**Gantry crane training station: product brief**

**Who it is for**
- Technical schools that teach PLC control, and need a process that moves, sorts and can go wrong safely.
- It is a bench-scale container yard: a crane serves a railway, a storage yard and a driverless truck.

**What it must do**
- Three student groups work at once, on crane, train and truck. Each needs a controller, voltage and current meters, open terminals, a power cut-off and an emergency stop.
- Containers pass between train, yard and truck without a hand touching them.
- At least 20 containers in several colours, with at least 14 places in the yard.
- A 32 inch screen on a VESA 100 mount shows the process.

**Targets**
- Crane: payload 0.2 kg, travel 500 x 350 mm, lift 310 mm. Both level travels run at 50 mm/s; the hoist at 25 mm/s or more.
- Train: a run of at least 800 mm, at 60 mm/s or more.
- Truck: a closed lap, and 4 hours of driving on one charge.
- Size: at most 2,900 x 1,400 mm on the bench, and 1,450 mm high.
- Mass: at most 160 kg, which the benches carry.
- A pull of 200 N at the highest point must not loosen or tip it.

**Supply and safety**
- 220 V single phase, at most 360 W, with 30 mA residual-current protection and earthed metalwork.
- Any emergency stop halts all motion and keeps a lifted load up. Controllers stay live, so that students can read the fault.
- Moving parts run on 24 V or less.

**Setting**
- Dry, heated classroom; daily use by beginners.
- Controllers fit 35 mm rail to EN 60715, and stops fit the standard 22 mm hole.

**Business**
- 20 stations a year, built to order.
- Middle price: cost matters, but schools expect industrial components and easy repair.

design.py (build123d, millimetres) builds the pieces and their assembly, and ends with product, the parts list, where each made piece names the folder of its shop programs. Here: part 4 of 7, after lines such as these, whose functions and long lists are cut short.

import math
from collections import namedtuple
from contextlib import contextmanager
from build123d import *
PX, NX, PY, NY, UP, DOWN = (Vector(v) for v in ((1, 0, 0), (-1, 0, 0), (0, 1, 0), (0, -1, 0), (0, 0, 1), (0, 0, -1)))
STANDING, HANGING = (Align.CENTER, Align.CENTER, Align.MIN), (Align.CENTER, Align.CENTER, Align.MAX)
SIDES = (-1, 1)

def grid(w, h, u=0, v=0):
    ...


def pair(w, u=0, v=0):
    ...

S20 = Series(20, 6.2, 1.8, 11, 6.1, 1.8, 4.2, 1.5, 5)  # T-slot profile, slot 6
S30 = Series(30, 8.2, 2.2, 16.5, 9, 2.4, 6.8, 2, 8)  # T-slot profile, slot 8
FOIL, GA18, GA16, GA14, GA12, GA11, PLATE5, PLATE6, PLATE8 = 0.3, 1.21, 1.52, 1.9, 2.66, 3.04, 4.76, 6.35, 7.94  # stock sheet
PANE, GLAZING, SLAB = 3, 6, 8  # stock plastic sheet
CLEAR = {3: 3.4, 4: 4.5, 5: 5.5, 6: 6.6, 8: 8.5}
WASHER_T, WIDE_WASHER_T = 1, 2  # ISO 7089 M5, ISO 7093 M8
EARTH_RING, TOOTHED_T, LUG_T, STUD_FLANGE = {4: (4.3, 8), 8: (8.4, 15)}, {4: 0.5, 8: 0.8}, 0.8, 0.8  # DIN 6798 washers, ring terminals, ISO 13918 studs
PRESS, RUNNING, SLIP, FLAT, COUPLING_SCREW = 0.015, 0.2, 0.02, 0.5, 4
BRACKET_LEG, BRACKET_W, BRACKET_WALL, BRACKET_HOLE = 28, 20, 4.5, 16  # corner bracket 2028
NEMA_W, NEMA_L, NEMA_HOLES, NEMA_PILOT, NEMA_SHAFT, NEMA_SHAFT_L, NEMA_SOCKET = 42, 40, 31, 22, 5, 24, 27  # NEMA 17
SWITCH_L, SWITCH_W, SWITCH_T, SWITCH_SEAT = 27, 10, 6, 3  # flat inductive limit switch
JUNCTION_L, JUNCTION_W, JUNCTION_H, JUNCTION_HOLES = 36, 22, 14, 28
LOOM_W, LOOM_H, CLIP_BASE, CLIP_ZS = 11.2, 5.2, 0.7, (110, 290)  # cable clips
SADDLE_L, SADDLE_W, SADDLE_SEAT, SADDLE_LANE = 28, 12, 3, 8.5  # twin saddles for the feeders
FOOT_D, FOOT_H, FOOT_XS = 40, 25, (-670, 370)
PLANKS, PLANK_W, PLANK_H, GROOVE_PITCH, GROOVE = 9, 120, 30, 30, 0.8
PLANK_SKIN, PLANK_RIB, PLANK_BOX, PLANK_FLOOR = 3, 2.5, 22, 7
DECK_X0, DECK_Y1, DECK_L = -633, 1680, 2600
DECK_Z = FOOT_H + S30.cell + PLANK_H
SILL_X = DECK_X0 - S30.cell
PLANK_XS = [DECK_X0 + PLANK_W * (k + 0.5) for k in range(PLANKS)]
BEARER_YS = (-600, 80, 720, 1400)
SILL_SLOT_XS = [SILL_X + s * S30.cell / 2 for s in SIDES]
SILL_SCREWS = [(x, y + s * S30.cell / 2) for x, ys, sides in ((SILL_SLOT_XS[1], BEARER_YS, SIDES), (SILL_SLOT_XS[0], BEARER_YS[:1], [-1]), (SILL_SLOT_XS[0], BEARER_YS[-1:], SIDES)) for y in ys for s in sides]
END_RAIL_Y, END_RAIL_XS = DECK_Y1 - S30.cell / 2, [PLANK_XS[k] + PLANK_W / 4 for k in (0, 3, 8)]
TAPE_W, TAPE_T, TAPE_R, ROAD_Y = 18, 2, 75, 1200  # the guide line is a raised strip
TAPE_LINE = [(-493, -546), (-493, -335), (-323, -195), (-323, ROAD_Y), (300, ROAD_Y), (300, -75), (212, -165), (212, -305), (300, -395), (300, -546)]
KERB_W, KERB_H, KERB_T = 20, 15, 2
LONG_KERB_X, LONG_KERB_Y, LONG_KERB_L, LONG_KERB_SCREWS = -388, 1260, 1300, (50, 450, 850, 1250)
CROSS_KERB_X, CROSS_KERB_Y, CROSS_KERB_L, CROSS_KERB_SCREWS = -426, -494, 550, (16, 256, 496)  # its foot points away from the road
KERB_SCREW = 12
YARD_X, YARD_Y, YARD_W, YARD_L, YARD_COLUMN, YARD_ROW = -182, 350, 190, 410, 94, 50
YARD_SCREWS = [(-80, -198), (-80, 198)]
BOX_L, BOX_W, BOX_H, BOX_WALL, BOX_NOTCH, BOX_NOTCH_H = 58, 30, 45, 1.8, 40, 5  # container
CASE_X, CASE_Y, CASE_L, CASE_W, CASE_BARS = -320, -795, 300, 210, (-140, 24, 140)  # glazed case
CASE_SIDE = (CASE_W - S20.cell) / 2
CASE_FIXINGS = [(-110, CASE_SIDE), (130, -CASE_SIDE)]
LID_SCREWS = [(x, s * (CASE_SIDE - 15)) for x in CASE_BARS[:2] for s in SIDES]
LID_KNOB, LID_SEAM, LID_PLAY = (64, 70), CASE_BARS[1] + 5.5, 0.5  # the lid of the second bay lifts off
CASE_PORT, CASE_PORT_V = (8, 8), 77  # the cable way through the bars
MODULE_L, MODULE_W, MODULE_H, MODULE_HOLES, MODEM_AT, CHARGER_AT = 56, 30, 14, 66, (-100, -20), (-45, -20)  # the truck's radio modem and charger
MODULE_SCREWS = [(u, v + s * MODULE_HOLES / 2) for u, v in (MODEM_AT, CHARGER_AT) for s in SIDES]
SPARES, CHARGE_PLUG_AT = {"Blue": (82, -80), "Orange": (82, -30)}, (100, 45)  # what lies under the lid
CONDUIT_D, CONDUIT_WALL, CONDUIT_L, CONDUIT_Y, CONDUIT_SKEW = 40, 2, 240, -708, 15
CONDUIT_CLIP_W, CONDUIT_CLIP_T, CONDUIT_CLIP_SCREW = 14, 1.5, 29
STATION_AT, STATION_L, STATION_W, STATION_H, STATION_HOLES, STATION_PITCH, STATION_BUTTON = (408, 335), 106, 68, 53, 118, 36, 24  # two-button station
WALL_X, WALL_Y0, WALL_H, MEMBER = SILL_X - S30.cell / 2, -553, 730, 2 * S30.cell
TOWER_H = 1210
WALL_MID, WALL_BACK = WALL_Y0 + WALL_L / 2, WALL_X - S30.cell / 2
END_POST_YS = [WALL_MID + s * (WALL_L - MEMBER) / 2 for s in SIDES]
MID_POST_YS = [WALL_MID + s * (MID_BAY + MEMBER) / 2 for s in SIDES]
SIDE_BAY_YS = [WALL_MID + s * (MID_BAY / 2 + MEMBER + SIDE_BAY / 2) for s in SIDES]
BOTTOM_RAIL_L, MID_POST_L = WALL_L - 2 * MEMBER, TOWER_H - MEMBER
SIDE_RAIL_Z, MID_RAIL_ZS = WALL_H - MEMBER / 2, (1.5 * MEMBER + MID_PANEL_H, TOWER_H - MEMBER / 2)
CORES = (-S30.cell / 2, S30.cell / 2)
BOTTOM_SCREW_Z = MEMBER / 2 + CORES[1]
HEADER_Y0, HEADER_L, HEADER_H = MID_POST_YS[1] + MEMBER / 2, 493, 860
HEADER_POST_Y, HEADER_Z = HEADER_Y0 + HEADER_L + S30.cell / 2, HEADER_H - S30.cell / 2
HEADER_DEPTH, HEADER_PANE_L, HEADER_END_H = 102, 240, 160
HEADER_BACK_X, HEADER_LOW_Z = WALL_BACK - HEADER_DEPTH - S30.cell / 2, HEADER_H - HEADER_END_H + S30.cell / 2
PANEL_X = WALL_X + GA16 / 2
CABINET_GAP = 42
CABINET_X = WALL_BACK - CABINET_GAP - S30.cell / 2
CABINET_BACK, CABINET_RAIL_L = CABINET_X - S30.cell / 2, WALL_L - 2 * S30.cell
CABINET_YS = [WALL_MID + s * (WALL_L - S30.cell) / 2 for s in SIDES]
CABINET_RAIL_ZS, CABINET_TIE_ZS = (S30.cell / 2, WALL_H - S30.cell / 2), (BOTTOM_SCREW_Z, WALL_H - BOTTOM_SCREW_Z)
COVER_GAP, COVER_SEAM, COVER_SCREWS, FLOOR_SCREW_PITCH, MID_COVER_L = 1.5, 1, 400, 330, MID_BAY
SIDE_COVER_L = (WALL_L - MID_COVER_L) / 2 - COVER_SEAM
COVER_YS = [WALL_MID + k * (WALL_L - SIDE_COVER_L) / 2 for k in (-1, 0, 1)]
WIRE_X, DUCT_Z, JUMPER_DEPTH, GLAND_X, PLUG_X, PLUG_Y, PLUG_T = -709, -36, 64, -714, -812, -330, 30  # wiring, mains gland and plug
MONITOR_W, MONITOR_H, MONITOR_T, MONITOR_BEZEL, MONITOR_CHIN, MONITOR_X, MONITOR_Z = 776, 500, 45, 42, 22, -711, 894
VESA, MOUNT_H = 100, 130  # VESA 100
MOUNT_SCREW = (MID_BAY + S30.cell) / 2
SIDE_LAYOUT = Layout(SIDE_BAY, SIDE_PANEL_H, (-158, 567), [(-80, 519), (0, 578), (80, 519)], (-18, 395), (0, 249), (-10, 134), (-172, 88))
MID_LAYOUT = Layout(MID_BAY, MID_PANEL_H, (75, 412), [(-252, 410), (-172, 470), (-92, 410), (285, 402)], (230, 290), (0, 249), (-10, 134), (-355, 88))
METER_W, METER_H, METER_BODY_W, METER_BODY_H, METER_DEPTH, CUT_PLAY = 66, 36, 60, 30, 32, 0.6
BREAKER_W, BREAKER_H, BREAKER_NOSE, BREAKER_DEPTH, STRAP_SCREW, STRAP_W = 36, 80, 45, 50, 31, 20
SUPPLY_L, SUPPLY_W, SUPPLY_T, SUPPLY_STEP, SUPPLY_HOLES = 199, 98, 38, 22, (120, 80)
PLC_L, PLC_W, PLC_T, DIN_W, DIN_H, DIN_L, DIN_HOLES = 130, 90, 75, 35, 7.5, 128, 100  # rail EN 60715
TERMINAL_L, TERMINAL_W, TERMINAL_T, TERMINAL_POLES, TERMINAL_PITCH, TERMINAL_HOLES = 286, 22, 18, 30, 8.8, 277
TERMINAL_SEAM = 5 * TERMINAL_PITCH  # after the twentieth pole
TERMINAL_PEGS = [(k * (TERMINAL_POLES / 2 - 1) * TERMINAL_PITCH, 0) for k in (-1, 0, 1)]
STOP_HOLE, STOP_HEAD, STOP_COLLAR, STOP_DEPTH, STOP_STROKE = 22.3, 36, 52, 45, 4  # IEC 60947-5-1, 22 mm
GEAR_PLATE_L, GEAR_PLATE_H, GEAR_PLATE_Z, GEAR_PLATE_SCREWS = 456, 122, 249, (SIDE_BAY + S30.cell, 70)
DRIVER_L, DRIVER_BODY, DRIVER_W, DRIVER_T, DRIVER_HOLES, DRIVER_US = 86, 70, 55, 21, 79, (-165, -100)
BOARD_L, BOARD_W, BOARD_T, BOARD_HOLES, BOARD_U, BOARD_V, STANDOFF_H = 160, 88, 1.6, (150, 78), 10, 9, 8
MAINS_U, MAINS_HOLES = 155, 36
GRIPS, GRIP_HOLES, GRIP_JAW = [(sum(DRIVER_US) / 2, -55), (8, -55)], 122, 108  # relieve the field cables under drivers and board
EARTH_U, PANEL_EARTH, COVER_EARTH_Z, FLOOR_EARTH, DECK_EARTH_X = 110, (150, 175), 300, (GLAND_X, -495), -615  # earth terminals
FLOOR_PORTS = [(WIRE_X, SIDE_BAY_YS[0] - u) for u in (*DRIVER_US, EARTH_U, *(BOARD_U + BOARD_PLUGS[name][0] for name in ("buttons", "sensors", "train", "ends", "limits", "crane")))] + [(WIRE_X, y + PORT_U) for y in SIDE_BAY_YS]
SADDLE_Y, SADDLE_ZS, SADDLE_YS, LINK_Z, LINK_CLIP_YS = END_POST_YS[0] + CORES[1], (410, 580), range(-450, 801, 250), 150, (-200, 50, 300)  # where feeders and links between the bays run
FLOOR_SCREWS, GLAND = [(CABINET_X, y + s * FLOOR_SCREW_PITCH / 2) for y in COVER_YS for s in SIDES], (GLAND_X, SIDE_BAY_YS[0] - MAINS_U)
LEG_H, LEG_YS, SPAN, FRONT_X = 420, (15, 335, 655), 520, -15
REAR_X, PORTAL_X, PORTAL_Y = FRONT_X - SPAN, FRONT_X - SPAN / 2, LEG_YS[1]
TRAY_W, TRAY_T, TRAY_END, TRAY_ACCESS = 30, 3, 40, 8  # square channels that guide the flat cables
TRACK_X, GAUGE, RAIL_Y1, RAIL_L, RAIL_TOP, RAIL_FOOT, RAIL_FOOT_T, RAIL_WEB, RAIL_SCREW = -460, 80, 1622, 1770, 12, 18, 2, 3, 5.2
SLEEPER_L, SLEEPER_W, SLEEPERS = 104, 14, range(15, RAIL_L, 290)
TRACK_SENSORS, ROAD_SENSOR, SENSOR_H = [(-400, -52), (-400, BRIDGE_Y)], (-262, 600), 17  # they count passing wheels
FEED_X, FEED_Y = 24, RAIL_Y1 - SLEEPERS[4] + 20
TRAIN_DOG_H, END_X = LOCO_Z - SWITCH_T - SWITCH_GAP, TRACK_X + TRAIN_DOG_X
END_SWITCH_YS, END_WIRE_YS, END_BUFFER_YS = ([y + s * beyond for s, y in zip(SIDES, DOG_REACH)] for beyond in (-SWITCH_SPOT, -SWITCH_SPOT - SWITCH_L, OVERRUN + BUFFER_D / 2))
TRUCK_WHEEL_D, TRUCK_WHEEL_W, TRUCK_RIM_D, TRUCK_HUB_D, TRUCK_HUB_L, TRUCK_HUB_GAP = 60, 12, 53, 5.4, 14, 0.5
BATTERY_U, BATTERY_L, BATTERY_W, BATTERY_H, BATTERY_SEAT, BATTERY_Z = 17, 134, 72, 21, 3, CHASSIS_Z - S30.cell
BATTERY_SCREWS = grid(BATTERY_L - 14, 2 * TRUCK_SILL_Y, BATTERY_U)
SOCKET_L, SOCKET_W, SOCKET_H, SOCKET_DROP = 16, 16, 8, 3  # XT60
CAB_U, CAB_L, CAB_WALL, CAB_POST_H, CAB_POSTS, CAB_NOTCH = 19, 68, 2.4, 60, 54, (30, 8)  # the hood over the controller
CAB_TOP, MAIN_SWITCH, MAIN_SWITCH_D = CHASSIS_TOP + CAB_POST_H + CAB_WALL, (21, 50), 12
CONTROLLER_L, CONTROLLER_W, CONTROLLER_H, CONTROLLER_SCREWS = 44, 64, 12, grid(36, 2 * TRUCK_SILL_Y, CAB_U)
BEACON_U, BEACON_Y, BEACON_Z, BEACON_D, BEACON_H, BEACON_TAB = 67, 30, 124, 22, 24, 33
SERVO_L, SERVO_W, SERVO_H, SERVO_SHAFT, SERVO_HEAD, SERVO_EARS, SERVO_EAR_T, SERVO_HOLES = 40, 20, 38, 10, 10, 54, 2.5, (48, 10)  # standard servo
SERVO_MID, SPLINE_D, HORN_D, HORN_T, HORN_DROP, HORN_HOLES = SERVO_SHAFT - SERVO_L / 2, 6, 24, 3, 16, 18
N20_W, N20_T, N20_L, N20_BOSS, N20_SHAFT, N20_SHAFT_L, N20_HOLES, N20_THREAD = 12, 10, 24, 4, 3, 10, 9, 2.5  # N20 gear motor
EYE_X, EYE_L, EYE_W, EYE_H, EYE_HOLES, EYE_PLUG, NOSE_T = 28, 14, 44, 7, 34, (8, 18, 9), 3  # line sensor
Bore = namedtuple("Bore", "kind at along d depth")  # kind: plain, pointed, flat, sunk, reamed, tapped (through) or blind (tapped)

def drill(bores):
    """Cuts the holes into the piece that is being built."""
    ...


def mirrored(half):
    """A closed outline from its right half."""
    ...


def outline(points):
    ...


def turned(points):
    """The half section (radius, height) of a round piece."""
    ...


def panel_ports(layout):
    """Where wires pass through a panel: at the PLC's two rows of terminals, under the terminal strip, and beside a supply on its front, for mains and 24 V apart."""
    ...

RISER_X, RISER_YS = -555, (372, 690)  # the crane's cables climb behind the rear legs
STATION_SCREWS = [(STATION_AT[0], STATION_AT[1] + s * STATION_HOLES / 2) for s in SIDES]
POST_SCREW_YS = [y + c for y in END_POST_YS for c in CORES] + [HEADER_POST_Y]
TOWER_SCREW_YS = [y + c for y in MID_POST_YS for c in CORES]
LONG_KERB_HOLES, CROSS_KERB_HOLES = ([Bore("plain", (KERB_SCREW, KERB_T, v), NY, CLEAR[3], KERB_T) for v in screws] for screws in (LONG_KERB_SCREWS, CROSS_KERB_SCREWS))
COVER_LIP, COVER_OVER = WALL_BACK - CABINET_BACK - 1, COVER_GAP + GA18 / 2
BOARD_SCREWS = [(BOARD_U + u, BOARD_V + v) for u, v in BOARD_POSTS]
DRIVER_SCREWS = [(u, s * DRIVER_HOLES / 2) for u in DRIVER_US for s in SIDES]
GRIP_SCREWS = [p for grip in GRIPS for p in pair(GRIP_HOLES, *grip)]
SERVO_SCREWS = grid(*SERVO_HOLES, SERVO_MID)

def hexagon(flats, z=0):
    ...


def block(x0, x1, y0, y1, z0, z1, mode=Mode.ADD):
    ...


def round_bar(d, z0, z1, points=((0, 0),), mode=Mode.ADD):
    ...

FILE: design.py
def make_meter_dial():
    with BuildPart() as dial:
        block(4 - METER_W / 2, METER_W / 2 - 4, 3.5 - METER_H / 2, METER_H / 2 - 3.5, 3, 4)
        with Locations((0, -20, 4)):
            with PolarLocations(29, 11, 45, 90, endpoint=True):
                Box(4, 0.6, 2, mode=Mode.SUBTRACT)
            with PolarLocations(18, 1, 120):
                Box(17, 0.6, 1)
    return dial.part


def make_breaker():
    with BuildPart() as breaker:
        block(-BREAKER_W / 2, BREAKER_W / 2, -BREAKER_H / 2, BREAKER_H / 2, -GA16 - BREAKER_DEPTH, -GA16)
        block(-BREAKER_W / 2, BREAKER_W / 2, -BREAKER_NOSE / 2, BREAKER_NOSE / 2, -GA16, 18)
        block(3, 14, 6, 10, 18, 20)  # test button
        block(-0.3, 0.3, -BREAKER_NOSE / 2, BREAKER_NOSE / 2, 17.5, 18, Mode.SUBTRACT)
    return breaker.part


def make_breaker_toggle():
    with BuildPart() as toggle:
        for u in (-13, 5):
            block(u, u + 8, -17, -2, 18, 24)
        block(-15, 15, -19, -14, 22, 28)
    return toggle.part


def make_supply_chassis():
    with BuildPart() as chassis:
        Box(SUPPLY_L, SUPPLY_W, 7, align=STANDING)
        block(-SUPPLY_L / 2, 14 - SUPPLY_L / 2, -35, 35, 7, 22)  # covered terminals
        with Locations((-SUPPLY_L / 2, 0, 10)), GridLocations(0, 9.5, 1, 7):  # their barriers
            Box(8, 8, 3, mode=Mode.SUBTRACT)
        round_bar(6, 7, 14, [(8 - SUPPLY_L / 2, -42)])  # voltage trimmer
        round_bar(5.5, 7, 9, [(17 - SUPPLY_L / 2, s * 43) for s in SIDES])  # screws of the circuit board
        round_bar(18, 7, 32, [(-45, -28), (-20, -28), (70, -10)])
        round_bar(3, 0, 6, grid(*SUPPLY_HOLES), Mode.SUBTRACT)
    return chassis.part


def make_supply_transformer():
    with BuildPart() as transformer:
        block(5, 45, -40, -12, 7, 36)
        block(14, 36, -12, 24, 7, 28)
    return transformer.part


def make_supply_cover():
    with BuildPart() as cover:
        block(SUPPLY_STEP - SUPPLY_L / 2, SUPPLY_L / 2, -SUPPLY_W / 2, SUPPLY_W / 2, 7, SUPPLY_T)
        block(SUPPLY_STEP - SUPPLY_L / 2 + 0.8, SUPPLY_L / 2 - 0.8, 0.8 - SUPPLY_W / 2, SUPPLY_W / 2 - 0.8, 7, SUPPLY_T - 0.6, Mode.SUBTRACT)
        with Locations((SUPPLY_STEP / 2, 0, SUPPLY_T)), HexLocations(4.2, 23, 10):
            Cylinder(3.5, 2, mode=Mode.SUBTRACT)
    return cover.part


def make_din_rail():
    with BuildPart() as rail:
        section = outline(mirrored([(13.5, 0), (13.5, DIN_H - 1), (DIN_W / 2, DIN_H - 1), (DIN_W / 2, DIN_H), (12.5, DIN_H), (12.5, 1)]))
        extrude(Plane.YZ * section, DIN_L / 2, both=True)
        round_bar(CLEAR[3], 0, 1, pair(DIN_HOLES), Mode.SUBTRACT)
    return rail.part


def make_plc():
    with BuildPart() as plc:
        side = outline(mirrored([(DIN_W / 2, DIN_H), (DIN_W / 2, DIN_H - 1), (DIN_W / 2 - 0.6, DIN_H - 1), (DIN_W / 2, 2), (DIN_W / 2 + 1, 2), (DIN_W / 2 + 1, 18), (DIN_W / 2 + 2, 18), (DIN_W / 2 + 2, 2),
                                 (PLC_W / 2, 2), (PLC_W / 2, PLC_T - 6), (PLC_W / 2 - 3, PLC_T - 2), (25, PLC_T - 2), (25, PLC_T)]))
        extrude(Plane.YZ * side, PLC_L / 2, both=True)
        block(-40, 30, -21, 23, PLC_T - 2, PLC_T, Mode.SUBTRACT)
        block(44, 44.6, -25, 25, PLC_T - 1, PLC_T, Mode.SUBTRACT)  # seam of the extension cover
        with Locations(*[(8, s * 25.4, PLC_T - 2) for s in SIDES]):  # seams of the two terminal covers
            Box(PLC_L - 16, 0.8, 2, mode=Mode.SUBTRACT)
        block(-42.4, -41.8, -PLC_W / 2, PLC_W / 2, PLC_T - 3, PLC_T, Mode.SUBTRACT)  # seam of the port's cover
        with Locations(*[(u, v, 8) for u, v in grid(PLC_L, PLC_W)]):  # corner recesses over the mounting lugs
            Box(14, 14, PLC_T, align=STANDING, mode=Mode.SUBTRACT)
        round_bar(CLEAR[4], 2, 8, grid(PLC_L - 8, PLC_W - 8), Mode.SUBTRACT)
        with Locations(*[Plane((s * PLC_L / 2, k * 33, 52), z_dir=PX) for s in SIDES for k in SIDES]):  # windows of the case's catches
            Box(4, 4, 3, mode=Mode.SUBTRACT)
        with Locations((37, 1, PLC_T)), GridLocations(5, 8, 2, 5):  # status lamps
            Box(2.5, 2, 1, mode=Mode.SUBTRACT)
        block(-50, -38, -PLC_W / 2 - 8, -PLC_W / 2, 2, 6)  # rail latch
        round_bar(11, PLC_T - 14, PLC_T, [(-50, -32)], Mode.SUBTRACT)  # programming port
        with Locations(*[(s * PLC_L / 2, 0, 45) for s in SIDES]), GridLocations(0, 8, 1, 8):
            Box(2, 2, 20, mode=Mode.SUBTRACT)  # vents
    return plc.part


def make_plc_window():
    with BuildPart() as window:
        block(-40, 30, -21, 23, PLC_T - 2, PLC_T + 0.5)
        with Locations((12, 1, PLC_T + 0.5)), GridLocations(4, 30, 8, 2):
            Box(2, 3, 1, mode=Mode.SUBTRACT)
    return window.part


def make_terminal_strip():
    with BuildPart() as strip:
        Box(TERMINAL_L, TERMINAL_W, 7, align=STANDING)
        Box(TERMINAL_POLES * TERMINAL_PITCH + 2, TERMINAL_W, TERMINAL_T, align=STANDING)
        with Locations((0, 0, 11)), GridLocations(TERMINAL_PITCH, 0, TERMINAL_POLES, 1):
            Box(TERMINAL_PITCH - 1.4, TERMINAL_W, TERMINAL_T, align=STANDING, mode=Mode.SUBTRACT)
        round_bar(CLEAR[3], 0, 7, pair(TERMINAL_HOLES), Mode.SUBTRACT)
        round_bar(3, 11, TERMINAL_T + 1.5, TERMINAL_PEGS)
        with Locations((0, 0, 11)), GridLocations(TERMINAL_PITCH, 10, TERMINAL_POLES, 2):  # terminal screws
            Cylinder(3, 2.5, align=STANDING)
    return strip.part


def make_terminal_cover():
    with BuildPart() as cover:
        with Locations((0, 0, TERMINAL_T)):
            Box(TERMINAL_POLES * TERMINAL_PITCH + 2, TERMINAL_W - 3, 1.5, align=STANDING)
            with GridLocations(TERMINAL_PITCH, 10, TERMINAL_POLES, 2):
                Box(4, 5, 4, mode=Mode.SUBTRACT)
        with Locations((TERMINAL_SEAM, 0, TERMINAL_T + 1.5)):
            Box(2.4, TERMINAL_W, 2, mode=Mode.SUBTRACT)
        round_bar(2.92, TERMINAL_T, TERMINAL_T + 1.5, TERMINAL_PEGS, Mode.SUBTRACT)
    return cover.part


def make_stop_switch():
    with BuildPart() as switch:
        round_bar(22, -STOP_DEPTH, 1)
        round_bar(29, 1, 12)
        round_bar(14.1, -10, 12, mode=Mode.SUBTRACT)
    return switch.part


def make_stop_button():
    with BuildPart() as button:
        round_bar(STOP_HEAD, 12 + STOP_STROKE, 30)
        fillet(button.edges().group_by(Axis.Z)[-1], 6)
        with PolarLocations(STOP_HEAD / 2 + 1, 12, 15):  # finger grips for the twist release
            Cylinder(2, 30, align=STANDING, mode=Mode.SUBTRACT)
        round_bar(14, -4, 12 + STOP_STROKE)
    return button.part


def make_stop_nut():
    with BuildPart() as nut:
        round_bar(29, 0, 7)
        Hole(11)
    return nut.part


def make_button_station():
    with BuildPart() as box:
        Box(STATION_L, STATION_W, STATION_H, align=STANDING)
        fillet(box.edges().filter_by(Axis.Z), 6)
        Box(STATION_HOLES + 10, 16, 3, align=STANDING)
        round_bar(STATION_BUTTON + 5, STATION_H, STATION_H + 10, pair(STATION_PITCH))
        round_bar(STATION_BUTTON + RUNNING, STATION_H + 2, STATION_H + 10, pair(STATION_PITCH), Mode.SUBTRACT)
        round_bar(CLEAR[3], 0, 3, pair(STATION_HOLES), Mode.SUBTRACT)
        round_bar(12, 0, 2, mode=Mode.SUBTRACT)  # cable entry
    return box.part


def make_station_button():
    with BuildPart() as button:
        round_bar(STATION_BUTTON, STATION_H + 2, STATION_H + 10)
        chamfer(button.edges().group_by(Axis.Z)[-1], 1)
    return button.part


def make_stepper_driver():
    with BuildPart() as driver:
        Box(DRIVER_W, DRIVER_L, 3, align=STANDING)
        Box(DRIVER_W, DRIVER_BODY, DRIVER_T, align=STANDING)
        with Locations((0, 0, DRIVER_T)), GridLocations(6, 0, 7, 1):
            Box(2, 44, 4, mode=Mode.SUBTRACT)
        round_bar(CLEAR[3], 0, 3, [(0, s * DRIVER_HOLES / 2) for s in SIDES], Mode.SUBTRACT)
    return driver.part


def make_mains_block():
    with BuildPart() as terminals:
        Box(MAINS_HOLES + 8, 30, 3, align=STANDING)
        Box(MAINS_HOLES - 8, 30, 26, align=STANDING)
        Box(8, 26, 34, align=STANDING)  # fuse carrier
        round_bar(CLEAR[3], 0, 3, pair(MAINS_HOLES), Mode.SUBTRACT)
    return terminals.part


def make_cord_grip():
    """Its rubber jaws close on each cable; drawn open"""
    jaw = WALL_BACK - GA11 - WIRE_X
    with BuildPart() as grip:
        Box(GRIP_HOLES + 8, 10, 3, align=STANDING)
        Box(GRIP_JAW + 6, 10, jaw + 6, align=STANDING)
        with Locations((0, 0, jaw)):
            Box(GRIP_JAW, 10, LOOM_H, mode=Mode.SUBTRACT)
        round_bar(CLEAR[3], 0, 3, pair(GRIP_HOLES), Mode.SUBTRACT)
    return grip.part


def make_earth_stud():
    with BuildPart() as stud:
        round_bar(5.5, 0, STUD_FLANGE)
        round_bar(4, 0, STUD_FLANGE + 8)
    return stud.part


def make_standoff(height=STANDOFF_H):
    with BuildPart() as standoff:
        extrude(hexagon(5.5), height)
        round_bar(3, -5, 0)
        round_bar(3, height - 6, height, mode=Mode.SUBTRACT)
    return standoff.part


def make_guide_tape():
    with BuildPart() as tape:
        with BuildSketch() as loop:
            add(outline(TAPE_LINE))
            fillet(loop.vertices(), TAPE_R)
            middle = loop.sketch
            offset(amount=TAPE_W / 2)
            offset(middle, amount=-TAPE_W / 2, mode=Mode.SUBTRACT)
        extrude(amount=TAPE_T)
    return tape.part


def make_knob():
    with BuildPart() as knob:
        revolve(turned([(1.5, 0), (3.5, 0), (3.5, 3), (5.5, 4), (5.5, 7), (4, 8), (0, 8), (0, 6), (1.5, 6)]), Axis.Z)
    return knob.part


def make_flanged_module():
    with BuildPart() as module:
        Box(MODULE_W, MODULE_L, MODULE_H, align=STANDING)
        fillet(module.edges().filter_by(Axis.Z), 2)
        Box(12, MODULE_HOLES + 8, 3, align=STANDING)
        round_bar(CLEAR[3], 0, 3, [(0, s * MODULE_HOLES / 2) for s in SIDES], Mode.SUBTRACT)
    return module.part


def make_conduit_clip():
    r, t = CONDUIT_D / 2, CONDUIT_CLIP_T
    with BuildPart() as clip:
        with BuildSketch():
            Circle(r + t)
            split(bisect_by=Plane.XZ, keep=Keep.BOTTOM)
            add(outline([(r, 0), (r, -r), (CONDUIT_CLIP_SCREW + 7, -r), (CONDUIT_CLIP_SCREW + 7, t - r), (r + t, t - r), (r + t, 0)]))
            Circle(r, mode=Mode.SUBTRACT)
        extrude(amount=CONDUIT_CLIP_W / 2, both=True)
        drill([Bore("plain", (CONDUIT_CLIP_SCREW, -r, 0), PY, CLEAR[5], t)])
    return clip.part


def make_truck_wheel():
    """Its D bore is pressed on the flat of a motor's shaft."""
    with BuildPart() as wheel:
        round_bar(TRUCK_RIM_D, TRUCK_HUB_L - TRUCK_WHEEL_W, TRUCK_HUB_L)
        round_bar(TRUCK_RIM_D - 6, TRUCK_HUB_L - 3, TRUCK_HUB_L, mode=Mode.SUBTRACT)
        with PolarLocations(TRUCK_WHEEL_D / 4, 6):
            Hole(5)
        round_bar(TRUCK_HUB_D, 0, TRUCK_HUB_L - 1)
        with BuildSketch():
            Circle(N20_SHAFT / 2 - SLIP)
            with Locations((0, N20_SHAFT / 2 - FLAT)):
                Rectangle(N20_SHAFT, N20_SHAFT, align=(Align.CENTER, Align.MIN), mode=Mode.SUBTRACT)
        extrude(amount=TRUCK_HUB_L, mode=Mode.SUBTRACT)
    return wheel.part


def make_truck_tyre():
    with BuildPart() as tyre:
        round_bar(TRUCK_WHEEL_D, TRUCK_HUB_L - TRUCK_WHEEL_W, TRUCK_HUB_L)
        fillet(tyre.edges().filter_by(GeomType.CIRCLE), 1)
        Hole(TRUCK_RIM_D / 2)
    return tyre.part


def make_truck_motor():
    with BuildPart() as motor:
        round_bar(N20_W, -N20_L, 0)
        Box(N20_W, N20_T, N20_L, align=HANGING, mode=Mode.INTERSECT)
        Box(N20_W, N20_T, 9, align=HANGING)  # gearbox
        round_bar(N20_BOSS, 0, 0.7)
        round_bar(1.6, -N20_THREAD, 0, pair(N20_HOLES), Mode.SUBTRACT)
        round_bar(N20_SHAFT + 0.1, -8, 0.7, mode=Mode.SUBTRACT)
    return motor.part


def make_steering_servo():
    """It hangs head down: z = 0 is the face of its ears that lies on the chassis."""
    with BuildPart() as servo:
        block(SERVO_SHAFT - SERVO_L, SERVO_SHAFT, -SERVO_W / 2, SERVO_W / 2, -SERVO_HEAD, SERVO_H - SERVO_HEAD)
        fillet(servo.edges().filter_by(Axis.Z), 2)
        with Locations((SERVO_MID, 0)):
            Box(SERVO_EARS, SERVO_W - 2, SERVO_EAR_T, align=STANDING)
        round_bar(13, -SERVO_HEAD - 2, -SERVO_HEAD)
        round_bar(CLEAR[3], 0, SERVO_EAR_T, SERVO_SCREWS, Mode.SUBTRACT)
        round_bar(SPLINE_D + 0.1, -HORN_DROP, 0.1, mode=Mode.SUBTRACT)
    return servo.part


def make_servo_horn():
    """The output shaft, with the disc that is screwed on its spline."""
    with BuildPart() as horn:
        round_bar(SPLINE_D, -HORN_DROP, 0)
        round_bar(HORN_D, -HORN_DROP, HORN_T - HORN_DROP)
        round_bar(3, -HORN_DROP, HORN_T - HORN_DROP, pair(HORN_HOLES), Mode.SUBTRACT)
    return horn.part


def make_line_sensor():
    with BuildPart() as sensor:
        Box(EYE_L, EYE_W, EYE_H, align=STANDING)
        fillet(sensor.edges().filter_by(Axis.Z), 3)
        with Locations((0, 0, EYE_H)):
            Box(*EYE_PLUG, align=STANDING)  # keyed sockets
        with GridLocations(0, 7, 1, 5):  # five reflective eyes
            Box(5, 3, 1, align=STANDING, mode=Mode.SUBTRACT)
        round_bar(3, 1.5, EYE_H, [(0, s * EYE_HOLES / 2) for s in SIDES], Mode.SUBTRACT)
    return sensor.part


def make_truck_controller():
    with BuildPart() as controller:
        Box(CONTROLLER_L, CONTROLLER_W, BOARD_T, align=STANDING)
        Box(CONTROLLER_L - 4, CONTROLLER_W - 20, CONTROLLER_H, align=STANDING)  # shield and keyed sockets
        round_bar(3.2, 0, BOARD_T, [(u - CAB_U, v) for u, v in CONTROLLER_SCREWS], Mode.SUBTRACT)
    return controller.part


def make_battery():
    with BuildPart() as battery:
        with Locations((BATTERY_U, 0)):
            Box(BATTERY_L, BATTERY_W, BATTERY_H, align=HANGING)
        fillet(battery.edges().filter_by(Axis.X).group_by(Axis.Z)[0], 3)
        round_bar(CLEAR[5], -BATTERY_SEAT, 0, BATTERY_SCREWS, Mode.SUBTRACT)
        round_bar(10.5, -BATTERY_H, -BATTERY_SEAT, BATTERY_SCREWS, Mode.SUBTRACT)
    return battery.part


def make_charge_connector(socket):
    """XT60; its mouth faces -y."""
    with BuildPart() as connector:
        Box(SOCKET_L, SOCKET_W, SOCKET_H, align=STANDING)
        chamfer(connector.edges().filter_by(Axis.Y).group_by(Axis.X)[-1], 2)
        with Locations(*[Plane((u, -SOCKET_W / 2, z), z_dir=PY) for u, z in pair(7.2, 0, SOCKET_H / 2)]):
            Cylinder(1.75, 14, mode=Mode.SUBTRACT if socket else Mode.ADD)
    return connector.part


def make_beacon():
    with BuildPart() as beacon:
        round_bar(BEACON_D - 2, 0, BEACON_H)
        fillet(beacon.edges().group_by(Axis.Z)[-1], 7)
        round_bar(BEACON_D, 0, 7)
        round_bar(3, 0, 6, mode=Mode.SUBTRACT)
    return beacon.part


def make_main_switch():
    with BuildPart() as switch:
        round_bar(MAIN_SWITCH_D, -16, 0)
        round_bar(MAIN_SWITCH_D + 3, 0, 1.5)
        round_bar(MAIN_SWITCH_D - 3, 0, 3.5)
    return switch.part


def make_main_switch_nut():
    with BuildPart() as nut:
        extrude(hexagon(MAIN_SWITCH_D + 3), 3)
        Hole(MAIN_SWITCH_D / 2)
    return nut.part


# ================================================================ places, in the order of assembly
# Set screws, and all screws on bridge, trolley and train, go in with thread locker.
PLACES, BODIES, JOINS, ORDER, SPINDLES = {}, {"frame": []}, [], [], {}
open_steps, open_sites = [ORDER], [(Pos(0, 0, DECK_Z), "frame")]
Slots = namedtuple("Slots", "series m points normal")  # where slot nuts sit on a profile's face


def at(point, z=UP, x=None):
    """A place. On a level z, y points up unless x is given."""
    return Plane(point, x_dir=x or (PX if abs(z.Z) > 0.99 else UP.cross(z)), z_dir=z).location


@contextmanager
def site(place=Pos(), body=None):
    open_sites.append((open_sites[-1][0] * place, body or open_sites[-1][1]))
    yield
    open_sites.pop()


@contextmanager
def group(name, way=UP, travel=150, **how):
    """What is put in here is built aside, and then fitted as one."""
    open_steps.append([])
    yield
    steps = open_steps.pop()
    open_steps[-1] += [{"group": name, "steps": steps}, {"put": ["@" + name], **(how or {"from": heading(way), "travel": travel})}]


def spot(point):
    return [round(v, 3) for v in (open_sites[-1][0] * Pos(point)).position]


def heading(way):
    return [round(v, 6) for v in (open_sites[-1][0] * Pos(way)).position - open_sites[-1][0].position]


def put(piece, places, way=UP, travel=60, body=None, join=None, also=False, **how):
    """One step of assembly (with also, a part of the step before). join: the kind, then the copies joined to."""
    names = []
    for place in places if isinstance(places, list) else [places]:
        PLACES.setdefault(piece, []).append(open_sites[-1][0] * place)
        names.append(f"{piece}-{len(PLACES[piece])}")
    BODIES.setdefault(body or open_sites[-1][1], []).extend(names)
    JOINS.extend([name, other, join[0]] for name in names for other in (join or ())[1:])
    if also:
        open_steps[-1][-1]["put"] += names
    else:
        open_steps[-1].append({"put": list(names), **(how or {"from": heading(way), "travel": travel})})
    return names if isinstance(places, list) else names[0]


def screws(kind, m, length, points, way=UP, grip=0, body=None, clear=2):
    return put(f"{kind} screw M{m}x{length}", [at(Vector(p) + way * grip, way) for p in points], way, length + clear, body)


def bolt(slots, kind, length, grip, clear=2):
    return screws(kind, slots.m, length, slots.points, slots.normal, grip, clear=clear)


def end_screws(s, points, way):
    """Screws across one profile into the cores of another, whose end lies at the points."""
    screws("Cap", s.screw, {S20: 25, S30: 40}[s], points, way, s.cell - s.depth, clear=s.cell + s.depth + 2)


def sill_screws(length, ys):
    """Screws up through the sill into the cores of the wall's posts."""
    points = [(WALL_X, y, -S30.cell) for y in ys]
    put("Wide washer M8", [at(p, DOWN) for p in points], DOWN, 10)
    screws("Cap", 8, length, points, DOWN, WIDE_WASHER_T)


def profile(piece, place, way, *slots, travel=60):
    """A profile whose slot nuts are slid in first."""
    along = Plane(place).z_dir
    with group(f"{piece.lower()} {len(PLACES.get(piece, [])) + 1} with nuts", way, travel):
        name = put(piece, place)
        for s in slots:
            reach = max((Vector(p) - place.position).dot(along) for p in s.points) + s.series.cell
            put(f"Slot nut {s.series.cell} M{s.m}", [at(p, s.normal, along) for p in s.points], -along, round(reach))
    return name


def strip(piece, start, along, normal, into, travel=8):
    put(piece, at(start, along, normal.cross(along)), normal, travel, join=("snap", into))


def earth_lug(m, point, normal):
    """The toothed washer bites through the coat."""
    put(f"Toothed washer M{m}", at(point, normal), normal, 12)
    put(f"Earth lug M{m}", at(Vector(point) + normal * TOOTHED_T[m], normal), normal, 12)
    return TOOTHED_T[m] + LUG_T


def earth_sheet(point, normal, t=0):
    """An earth terminal on a screw of its own through a sheet of thickness t, or on a stud that is there."""
    if t:
        screws("Button", 4, 10, [point], -normal, t)
    put("Nut M4", at(Vector(point) + normal * earth_lug(4, point, normal), normal), normal, 12)


def earth_profile(slots):
    bolt(slots, "Button", 10, earth_lug(8, slots.points[0], slots.normal))


def cable_tray(piece, place, slots, box):
    """A channel with the junction box at which its flat cable begins."""
    with group(piece.lower(), slots.normal, 40):
        tray = put(piece, place)
        put("Junction box", box)
        screws("Button", 3, 8, [(box * Pos(p)).position for p in pair(JUNCTION_HOLES)], DOWN, TRAY_T)
    bolt(slots, "Countersunk", 8, TRAY_T, TRAY_W)
    return tray


def bearing(size, place, way, shaft, seat, body):
    put(f"Bearing {size} outer ring", place, way, 40, join=("press", seat))
    put(f"Bearing {size} inner ring", place, body=body, join=("press", shaft), also=True)


def stepper(place, face_screws, way, body):
    put("Stepper motor", place, -way)
    put("Stepper shaft", place, body=body, also=True)
    screws(face_screws, 3, 8, [(place * Pos(p)).position for p in grid(NEMA_HOLES, NEMA_HOLES)], way, PLATE5)


def set_screw(point, radius, length, body, way=UP):
    screws("Set", 3, length, [point], way, radius + length, body)


def spindle(body, point, axis, **more):
    SPINDLES[body] = {"name": body, "type": "hinge", "on": open_sites[-1][1], "moves": body, "at": spot(point), "axis": heading(axis), **more}
    return body


def coming(piece, k=1):
    return f"{piece}-{len(PLACES.get(piece, [])) + k}"


def level(points, z):
    return [(u, v, z) for u, v in points]


WALL_FACE = WALL_X + S30.cell / 2

SILL_NUTS = [Slots(S30, 5, [(x, y, -PLANK_H) for x, y in SILL_SCREWS if abs(y - bearer) < S30.cell], UP) for bearer in BEARER_YS]
LEG_NUTS = [Slots(S30, 5, [(x, y - S30.cell / 2, LEG_H - BRACKET_HOLE)], NY) for x in (REAR_X, FRONT_X) for y in LEG_YS]
SADDLE_NUTS = [Slots(S30, 5, [(WALL_BACK, SADDLE_Y, z) for z in SADDLE_ZS], NX), Slots(S30, 5, [(CABINET_X, y, WALL_H - S30.cell) for y in SADDLE_YS], DOWN)]
WALL_EARTH = Slots(S30, 8, [(WALL_BACK, SIDE_BAY_YS[0] - EARTH_U, BOTTOM_SCREW_Z)], NX)
DECK_EARTH = Slots(S30, 8, [(DECK_EARTH_X, BEARER_YS[0] + S30.cell, -PLANK_H - S30.cell / 2)], PY)
HEADER_NUTS = [Slots(S30, 6, [(WALL_BACK, y, z) for z in zs], NX) for y, zs in ((MID_POST_YS[1] + CORES[1], [HEADER_Z]), (HEADER_POST_Y, [HEADER_Z, HEADER_LOW_Z]))]
CONDUIT_AXIS = Plane(at((CASE_X - CASE_L / 2, CONDUIT_Y, CONDUIT_D / 2), NX.rotate(Axis.Z, CONDUIT_SKEW)))
CONDUIT_CLIPS = [CONDUIT_AXIS.offset((x - CONDUIT_AXIS.origin.X - CONDUIT_CLIP_SCREW * CONDUIT_AXIS.x_dir.X) / CONDUIT_AXIS.z_dir.X).location for x in SILL_SLOT_XS]
CONDUIT_NUTS = Slots(S30, 5, [(clip * Pos(CONDUIT_CLIP_SCREW, -CONDUIT_D / 2)).position for clip in CONDUIT_CLIPS], UP)
GEAR_PLATE = at((WALL_BACK, SIDE_BAY_YS[0], GEAR_PLATE_Z), NX)
BAYS = [(SIDE_BAY_YS[0], SIDE_LAYOUT), (WALL_MID, MID_LAYOUT), (SIDE_BAY_YS[1], SIDE_LAYOUT)]


def fit_panel(layout, panel):
    """A bay's electrics, in the panel's plane."""
    earth_sheet((*PANEL_EARTH, -GA16 - STUD_FLANGE), DOWN)
    put("Grommet", [Pos(p) for p in panel_ports(layout)], travel=10)
    for p in layout.meters:
        meter = put("Meter", Pos(p), join=("snap", panel))
        put("Meter dial", Pos(p), join=("glue", meter), also=True)  # fixed inside as sold
    put("Breaker", Pos(layout.breaker), DOWN)
    put("Breaker toggle", Pos(layout.breaker), also=True)
    put("Breaker strap", Pos(layout.breaker) * at((0, -STRAP_W / 2, -GA16), PY), DOWN)
    screws("Button", 3, 8, pair(2 * STRAP_SCREW, *layout.breaker))
    put("Nut M3", [at(p, DOWN) for p in level(pair(2 * STRAP_SCREW, *layout.breaker), -2 * GA16)], DOWN, 10)
    way = UP if layout is SIDE_LAYOUT else DOWN  # the middle bay's supply is behind its panel
    place = at((*layout.supply, 0 if way == UP else -GA16), way)
    put("Supply chassis", place, way)
    put("Supply transformer", place, also=True)
    put("Supply cover", place, also=True)
    screws("Button", 3, 6, [(place * Pos(p)).position for p in grid(*SUPPLY_HOLES)], -way, GA16)
    rail = put("DIN rail", Pos(layout.plc))
    screws("Button", 3, 6, pair(DIN_HOLES, *layout.plc), grip=1)
    terminals = put("Terminal strip", Pos(layout.terminals))
    put("Terminal cover", Pos(layout.terminals), join=("press", terminals), also=True)
    screws("Button", 3, 12, pair(TERMINAL_HOLES, *layout.terminals), grip=7)
    put("Nut M3", [at(p, DOWN) for p in level(pair(DIN_HOLES, *layout.plc) + pair(TERMINAL_HOLES, *layout.terminals), -GA16)], DOWN, 10)
    put("PLC", Pos(layout.plc), join=("snap", rail))
    put("PLC window", Pos(layout.plc), also=True)
    put("Stop collar", Pos(layout.stop))
    put("Stop switch", Pos(layout.stop))
    put("Stop button", Pos(layout.stop), also=True)
    put("Stop nut", at((*layout.stop, -GA16), DOWN), DOWN)


def build_header(bay_rail):
    """A box frame over the far bay, half closed in front. Its panes are bedded against one lip of the slots in silicone."""
    middle, corner = WALL_BACK - HEADER_DEPTH / 2, Vector(HEADER_BACK_X, HEADER_Y0 + HEADER_L, HEADER_H - S30.cell)
    rail_nut, post_nut = Slots(S30, 5, [corner + NY * BRACKET_HOLE], DOWN), Slots(S30, 5, [corner + DOWN * BRACKET_HOLE], NY)
    put("Header pane", at((WALL_X + S30.slot / 2 - GLAZING, HEADER_Y0 + HEADER_PANE_L, WALL_H), PX), PY, join=("glue", bay_rail))
    rail = put("Header rail", at((WALL_X, HEADER_Y0, HEADER_Z), PY))
    profile("Header post", at((WALL_X, HEADER_POST_Y, 0)), PY, HEADER_NUTS[1])
    end_screws(S30, [(WALL_X, HEADER_Y0, HEADER_Z)], NY)
    end_screws(S30, [(WALL_X, HEADER_Y0 + HEADER_L, HEADER_Z)], PY)
    sill_screws(50, [HEADER_POST_Y])
    ties = put("Header tie", [at(p, NX) for slots in HEADER_NUTS for p in slots.points], NX)
    put("Header end pane", at((middle, HEADER_POST_Y - S30.slot / 2, HEADER_H - HEADER_END_H / 2), PY), NX, 2 * HEADER_DEPTH, join=("glue", *ties[1:]))
    put("Header roof", Pos(middle, HEADER_Y0 + HEADER_L / 2, HEADER_Z - S30.slot / 2), NX, 2 * HEADER_DEPTH, join=("glue", rail))
    with group("header back", NX):
        profile("Header back rail", at((HEADER_BACK_X, HEADER_Y0 - S30.cell, HEADER_Z), PY, PX), UP, rail_nut)
        profile("Header back post", at((HEADER_BACK_X, HEADER_POST_Y, HEADER_H - HEADER_END_H)), PY, post_nut)
        put("Corner bracket", at(corner, DOWN, NY), NY, 10)
        for slots in (rail_nut, post_nut):
            bolt(slots, "Button", 10, BRACKET_WALL, BRACKET_LEG)
    for slots in HEADER_NUTS:
        bolt(slots, "Cap", 130, HEADER_DEPTH + S30.cell - S30.depth)


def build_wall():
    foot_nut = Slots(S30, 5, [(WALL_X, WALL_Y0 - BRACKET_HOLE, 0)], UP)
    post_nut = Slots(S30, 5, [(WALL_X, WALL_Y0, BRACKET_HOLE)], NY)
    tie_nuts = [Slots(S30, 6, [(WALL_BACK, y, z) for z in CABINET_TIE_ZS], NX) for y in CABINET_YS]
    gear_nuts = [Slots(S30, 5, [(GEAR_PLATE * Pos(u, v)).position for u, v in grid(*GEAR_PLATE_SCREWS) if u * s < 0], NX) for s in SIDES]
    mount_nuts = [Slots(S30, 5, [(WALL_BACK, WALL_MID + s * MOUNT_SCREW, MONITOR_Z + k * VESA / 2) for k in SIDES], NX) for s in SIDES]
    cover_nuts = [Slots(S30, 5, [(CABINET_BACK, y + s * COVER_SCREWS / 2, z) for y in COVER_YS for s in SIDES], NX) for z in CABINET_RAIL_ZS]
    floor_nuts, faced = Slots(S30, 5, level(FLOOR_SCREWS, 0), DOWN), []

    def member(piece, start, along, cover, way, *slots, across=UP):
        place = at(start, along, across)
        name = profile(piece, place, way, *slots) if slots else put(piece, place, way)
        faced.append((name, cover, Vector(WALL_FACE, *start[1:]), along, across))
        return name

    profile("Sill", at((SILL_X, DECK_Y1, -PLANK_H / 2), NY), UP, foot_nut._replace(points=foot_nut.points + CONDUIT_NUTS.points))
    bottom = member("Bottom rail", (WALL_X, WALL_Y0 + MEMBER, MEMBER / 2), PY, "Bottom rail strip", UP, WALL_EARTH)
    towers = [member("Near tower post", (WALL_X, MID_POST_YS[0], MEMBER), UP, "Tower post strip", UP, mount_nuts[0], gear_nuts[1], across=PY),
              member("Far tower post", (WALL_X, MID_POST_YS[1], MEMBER), UP, "Tower post strip", UP, mount_nuts[1], HEADER_NUTS[0], across=NY)]
    sill_screws(110, TOWER_SCREW_YS)
    ends = [member("End post", (WALL_X, END_POST_YS[0], 0), UP, "End post strip", NY, tie_nuts[0], SADDLE_NUTS[0], gear_nuts[0], post_nut, across=PY),
            member("End post", (WALL_X, END_POST_YS[1], 0), UP, "End post strip", PY, tie_nuts[1], across=NY)]
    sill_screws(50, POST_SCREW_YS[:-1])
    for s in SIDES:
        end_screws(S30, [(WALL_X, WALL_MID + s * BOTTOM_RAIL_L / 2, BOTTOM_SCREW_Z)], PY * s)
    for kind, (y, layout), posts in (("Middle", BAYS[1], towers), ("Side", BAYS[0], (ends[0], towers[0])), ("Side", BAYS[2], (towers[1], ends[1]))):
        y0, top = y - layout.width / 2, MEMBER + layout.height
        strip(f"{kind} level edging", (WALL_X, y0, MEMBER), PY, UP, bottom)
        for s, post in zip(SIDES, posts):
            strip(f"{kind} upright edging", (WALL_X, y + s * layout.width / 2, MEMBER), UP, NY * s, post)
        with group(f"panel at {y:.0f}", UP, TOWER_H), site(at((PANEL_X - GA16, y, 0), PX)):
            put(f"{kind} panel", Pos(), join=("weld", coming("Earth stud")))
            put("Earth stud", at(PANEL_EARTH, DOWN), DOWN, 10)
        with group(f"head rail at {y:.0f}", UP, 60):
            rail = member(f"{kind} bay rail", (WALL_X, y0, top + MEMBER / 2), PY, f"{kind} bay strip", UP)
            strip(f"{kind} level edging", (WALL_X, y0, top), PY, DOWN, rail)
        if layout is MID_LAYOUT:
            member("Middle bay rail", (WALL_X, y0, MID_RAIL_ZS[1]), PY, "Middle bay strip", UP)
        for s in SIDES:
            end_screws(S30, [(WALL_X, y + s * layout.width / 2, z + c) for z in (MID_RAIL_ZS if layout is MID_LAYOUT else [SIDE_RAIL_Z]) for c in CORES], PY * s)
    build_header(rail)
    put("Corner bracket", at((WALL_X, WALL_Y0, 0), UP, NY))
    for slots in (foot_nut, post_nut):
        bolt(slots, "Button", 10, BRACKET_WALL)
    for name, cover, start, along, across in faced:
        put(cover, [at(start + across * c, along, PX.cross(along)) for c in CORES], PX, 8, join=("snap", name))

    for (y, layout), panel in zip(BAYS, ("Side panel-1", "Middle panel-1", "Side panel-2")):
        with site(at((PANEL_X, y, 0), PX)):
            fit_panel(layout, panel)
    with group("monitor", NX):
        place = at((MONITOR_X, WALL_MID, MONITOR_Z), PX)
        put("Monitor", place)
        put("Monitor speaker bar", place, also=True)
        put("Monitor mount", at((WALL_BACK, WALL_MID, MONITOR_Z - MOUNT_H / 2), UP, NY), NX)
        screws("Cap", 4, 10, [(place * Pos(p)).position for p in grid(VESA, VESA)], NX, GA12)
    for slots in mount_nuts:
        bolt(slots, "Button", 10, GA12)
    with site(GEAR_PLATE), group("gear plate"):
        put("Gear plate", Pos())
        put("Stepper driver", [Pos(u, 0, GA11) for u in DRIVER_US])
        put("Cord grip", [Pos(p) for p in level(GRIPS, GA11)])
        screws("Button", 3, 6, DRIVER_SCREWS + GRIP_SCREWS, grip=GA11 + 3)
        put("Mains block", Pos(MAINS_U, 0, GA11))
        screws("Button", 3, 6, pair(MAINS_HOLES, MAINS_U), grip=GA11 + 3)
        earth_sheet((EARTH_U, 0, GA11), UP, GA11)
        put("Standoff", [Pos(p) for p in level(BOARD_SCREWS, GA11)])
        put("Relay board", Pos(BOARD_U, BOARD_V, GA11 + STANDOFF_H))
        screws("Button", 3, 6, BOARD_SCREWS, grip=GA11 + STANDOFF_H + BOARD_T)
    for slots in gear_nuts:
        bolt(slots, "Button", 10, GA11)
    earth_profile(WALL_EARTH)

    with group("cabinet frame", NX):
        lower, upper = (at((CABINET_X, WALL_Y0 + S30.cell, z), PY) for z in CABINET_RAIL_ZS)
        rail = profile("Cabinet rail", lower, NX, cover_nuts[0], floor_nuts)
        put("Cable clip", [at((CABINET_X, y, S30.cell), UP, PY) for y in LINK_CLIP_YS], UP, 10, join=("glue", rail))
        posts = put("Cabinet post", [at((CABINET_X, CABINET_YS[0], 0)), at((CABINET_X, CABINET_YS[1], WALL_H), DOWN)], NX)
        profile("Cabinet rail", upper, NX, cover_nuts[1], SADDLE_NUTS[1])
        for s in SIDES:
            end_screws(S30, [(CABINET_X, WALL_MID + s * CABINET_RAIL_L / 2, z) for z in CABINET_RAIL_ZS], PY * s)
        put("Cabinet tie", [at((WALL_BACK, y, z), NX, UP) for y in CABINET_YS for z in (MEMBER / 2, SIDE_RAIL_Z)], PX)
        for y, post in zip(CABINET_YS, posts):
            put("Cabinet pane", at((WALL_BACK - CABINET_GAP / 2, y - S30.slot / 2 + GLAZING, WALL_H / 2 - 0.25), NY), PX, join=("glue", post))
    for slots in tie_nuts:
        bolt(slots, "Cap", 70, CABINET_GAP + S30.cell - S30.depth)
    for slots, along in zip(SADDLE_NUTS, (UP, PY)):
        put("Feeder saddle", [at(p, slots.normal, along) for p in slots.points], slots.normal, 20)
        bolt(slots, "Button", 10, SADDLE_SEAT, COVER_LIP)
    with group("cabinet floor", DOWN, 40):
        put("Cabinet floor", Pos(0, 0, -GA16))
        put("Grommet", [Pos(p) for p in FLOOR_PORTS], travel=10)
        put("Mains gland", at((*GLAND, -GA16), DOWN), DOWN)
        put("Gland nut", Pos(GLAND))
        earth_sheet(FLOOR_EARTH, UP, GA16)
    bolt(floor_nuts, "Button", 8, GA16)
    for piece, y, length in zip(("Side cover", "Middle cover", "Side cover"), COVER_YS, (SIDE_COVER_L, MID_COVER_L, SIDE_COVER_L)):
        with group(f"cover at {y:.0f}", NX, 100):
            put(piece, at((CABINET_BACK, y + length / 2, 0), NY))
            earth_sheet((CABINET_BACK, y + PANEL_EARTH[0], COVER_EARTH_Z), PX, GA18)
    for slots in cover_nuts:
        bolt(slots, "Button", 8, GA18)


def build_deck():
    """All that is screwed from below. The planks lie face down on the bench for bearers and feet; then the deck is stood on its rear edge for the rest."""
    for piece, x in zip(("Rear leg", "Track", "Kerb", "Yard", "Deck", "Front leg", "Deck", "Deck", "Front"), PLANK_XS):
        put(f"{piece} plank", at((x, DECK_Y1, 0), NY), DOWN)
    for y, sill_nuts in zip(BEARER_YS, SILL_NUTS):
        feet = Slots(S30, 8, [(x, y + CORES[0], FOOT_H - DECK_Z) for x in FOOT_XS], DOWN)
        profile("Bearer", at((WALL_BACK, y, -PLANK_H - S30.cell / 2), PX), DOWN, feet, sill_nuts, *[DECK_EARTH] * (y == BEARER_YS[0]))
        screws("Cap", 5, 30, [(x, y + CORES[1], -PLANK_H) for x in PLANK_XS], DOWN, S30.cell - S30.depth)
        put("Foot", [at(p) for p in feet.points], DOWN)
    earth_profile(DECK_EARTH)
    end_nuts = Slots(S30, 8, [(x, END_RAIL_Y, 0) for x in END_RAIL_XS], DOWN)
    profile("End rail", at((WALL_BACK, END_RAIL_Y, S30.cell / 2), PX), UP, end_nuts)
    bolt(end_nuts, "Button", 10, PLANK_SKIN)
    for slots in LEG_NUTS:
        profile("Leg", at((slots.points[0][0], slots.points[0][1] + S30.cell / 2, 0)), UP, slots)
    leg_screws = [(x, y, -PLANK_SKIN) for x in (REAR_X, FRONT_X) for y in LEG_YS]
    put("Toothed washer M8", [at(p, DOWN) for p in leg_screws], DOWN, 10)  # earths the legs through the planks' coat
    screws("Button", 8, 20, leg_screws, DOWN, TOOTHED_T[8])
    put("Buffer", [Pos(END_X, y, 0) for y in END_BUFFER_YS])
    screws("Button", 5, 8, [(END_X, y, 0) for y in END_BUFFER_YS], DOWN, PLANK_SKIN)
    build_case()


def build_yard():
    put("Guide tape", Pos(), join=("glue", "Kerb plank-1", "Track plank-1", "Deck plank-3"))
    put("Riser bush", [Pos(RISER_X, y, 0) for y in RISER_YS], join=("press", "Rear leg plank-1"))
    put("Feed bush", [Pos(p) for p in pair(2 * FEED_X, TRACK_X, FEED_Y) + [(END_X, y) for y in END_WIRE_YS]], join=("press", "Track plank-1"))
    put("Sleeper", [Pos(TRACK_X, RAIL_Y1 - v, 0) for v in SLEEPERS])
    put("Track rail", [at((TRACK_X - GAUGE / 2, RAIL_Y1 - RAIL_L, PANE), PY), at((TRACK_X + GAUGE / 2, RAIL_Y1, PANE), NY)])
    screws("Nylon", 3, 8, [p for v in SLEEPERS for p in pair(GAUGE + 2 * RAIL_SCREW, TRACK_X, RAIL_Y1 - v)], grip=PANE + RAIL_FOOT_T)
    put("Long kerb", at((LONG_KERB_X, LONG_KERB_Y, 0), NY))
    put("Cross kerb", at((CROSS_KERB_X, CROSS_KERB_Y, 0), PX))
    screws("Button", 3, 6, [(LONG_KERB_X + KERB_SCREW, LONG_KERB_Y - v) for v in LONG_KERB_SCREWS] + [(CROSS_KERB_X + v, CROSS_KERB_Y + KERB_SCREW) for v in CROSS_KERB_SCREWS], grip=KERB_T)
    put("Track sensor", [Pos(p) for p in (*TRACK_SENSORS, ROAD_SENSOR)])
    screws("Button", 3, 20, [(x, y - 5) for x, y in (*TRACK_SENSORS, ROAD_SENSOR)], grip=SENSOR_H)
    put("Limit switch", [at((END_X, y, 0), UP, PY) for y in END_SWITCH_YS])
    screws("Button", 3, 6, [(END_X, y) for y in END_SWITCH_YS], grip=SWITCH_SEAT)
    put("Feed bush", Pos(STATION_AT), join=("press", "Front plank-1"))
    with site(at((*STATION_AT, 0), UP, PY)):
        put("Button station", Pos())
        put("Station button", [Pos(p) for p in pair(STATION_PITCH)], also=True)
    screws("Button", 3, 6, STATION_SCREWS, grip=3)
    put("Yard plate", Pos(YARD_X, YARD_Y, 0))
    screws("Button", 3, 6, [(YARD_X + u, YARD_Y + v) for u, v in YARD_SCREWS], grip=PANE)


def build_case():
    with site(Pos(CASE_X, CASE_Y, 0)):
        deck_nuts = [Slots(S20, 5, [(u, v, 0)], DOWN) for u, v in CASE_FIXINGS]
        lid_nuts = [Slots(S20, 3, [(u, v, 2 * S20.cell) for u, v in LID_SCREWS if u == x], UP) for x in CASE_BARS[:2]]
        with group("case"):
            profile("Case side", at((-CASE_L / 2, CASE_SIDE, S20.cell), PX, UP), UP, deck_nuts[0])
            places = [at((x, S20.cell - CASE_W / 2, S20.cell), PY, UP) for x in CASE_BARS]
            for x, place, slots in zip(CASE_BARS, places, lid_nuts):
                bar = profile("Case port bar", place, UP, slots)
                put("Case bush", at((x + S20.cell / 2, CASE_PORT_V, S20.cell), PX), PX, 25, join=("press", bar))
            put("Case bar", places[2])
            profile("Case side", at((-CASE_L / 2, -CASE_SIDE, S20.cell), PX, DOWN), NY, deck_nuts[1])
            for s in SIDES:
                end_screws(S20, [(x, s * (CASE_W / 2 - S20.cell), k * S20.cell) for x in CASE_BARS for k in (0.5, 1.5)], PY * s)
        for slots in deck_nuts:
            bolt(slots, "Button", 8, PLANK_SKIN)
        put("Radio modem", Pos(MODEM_AT))
        put("Charger", Pos(CHARGER_AT))
        screws("Button", 3, 6, MODULE_SCREWS, grip=3)
        put("Case pane", Pos(0, 0, 2 * S20.cell))
        for slots in lid_nuts:
            bolt(slots, "Button", 8, PANE)


def fill_case():
    """The second bay keeps the charger's plug and two spare containers."""
    with site(Pos(CASE_X, CASE_Y, 0)):
        put("Charge plug", Pos(CHARGE_PLUG_AT), join=("rests", "Yard plank-1"))
        for colour, (u, v) in SPARES.items():
            put(f"{colour} container", at((u, v, BOX_W / 2), PY), join=("rests", "Yard plank-1"))
        with group("case lid"):
            lid = put("Case lid", Pos(0, 0, 2 * S20.cell), join=("rests", "Case side-1", "Case side-2", "Case bar-1"))
            put("Lid spigot", Pos(0, 0, 2 * S20.cell - PANE), DOWN, join=("glue", lid))
            screws("Button", 3, 10, [(*LID_KNOB, 2 * S20.cell)], DOWN, PANE)
            put("Knob", Pos(*LID_KNOB, 2 * S20.cell + PANE))


RUNWAYS = [(REAR_X, PX), (FRONT_X, NX)]  # each with the way inward
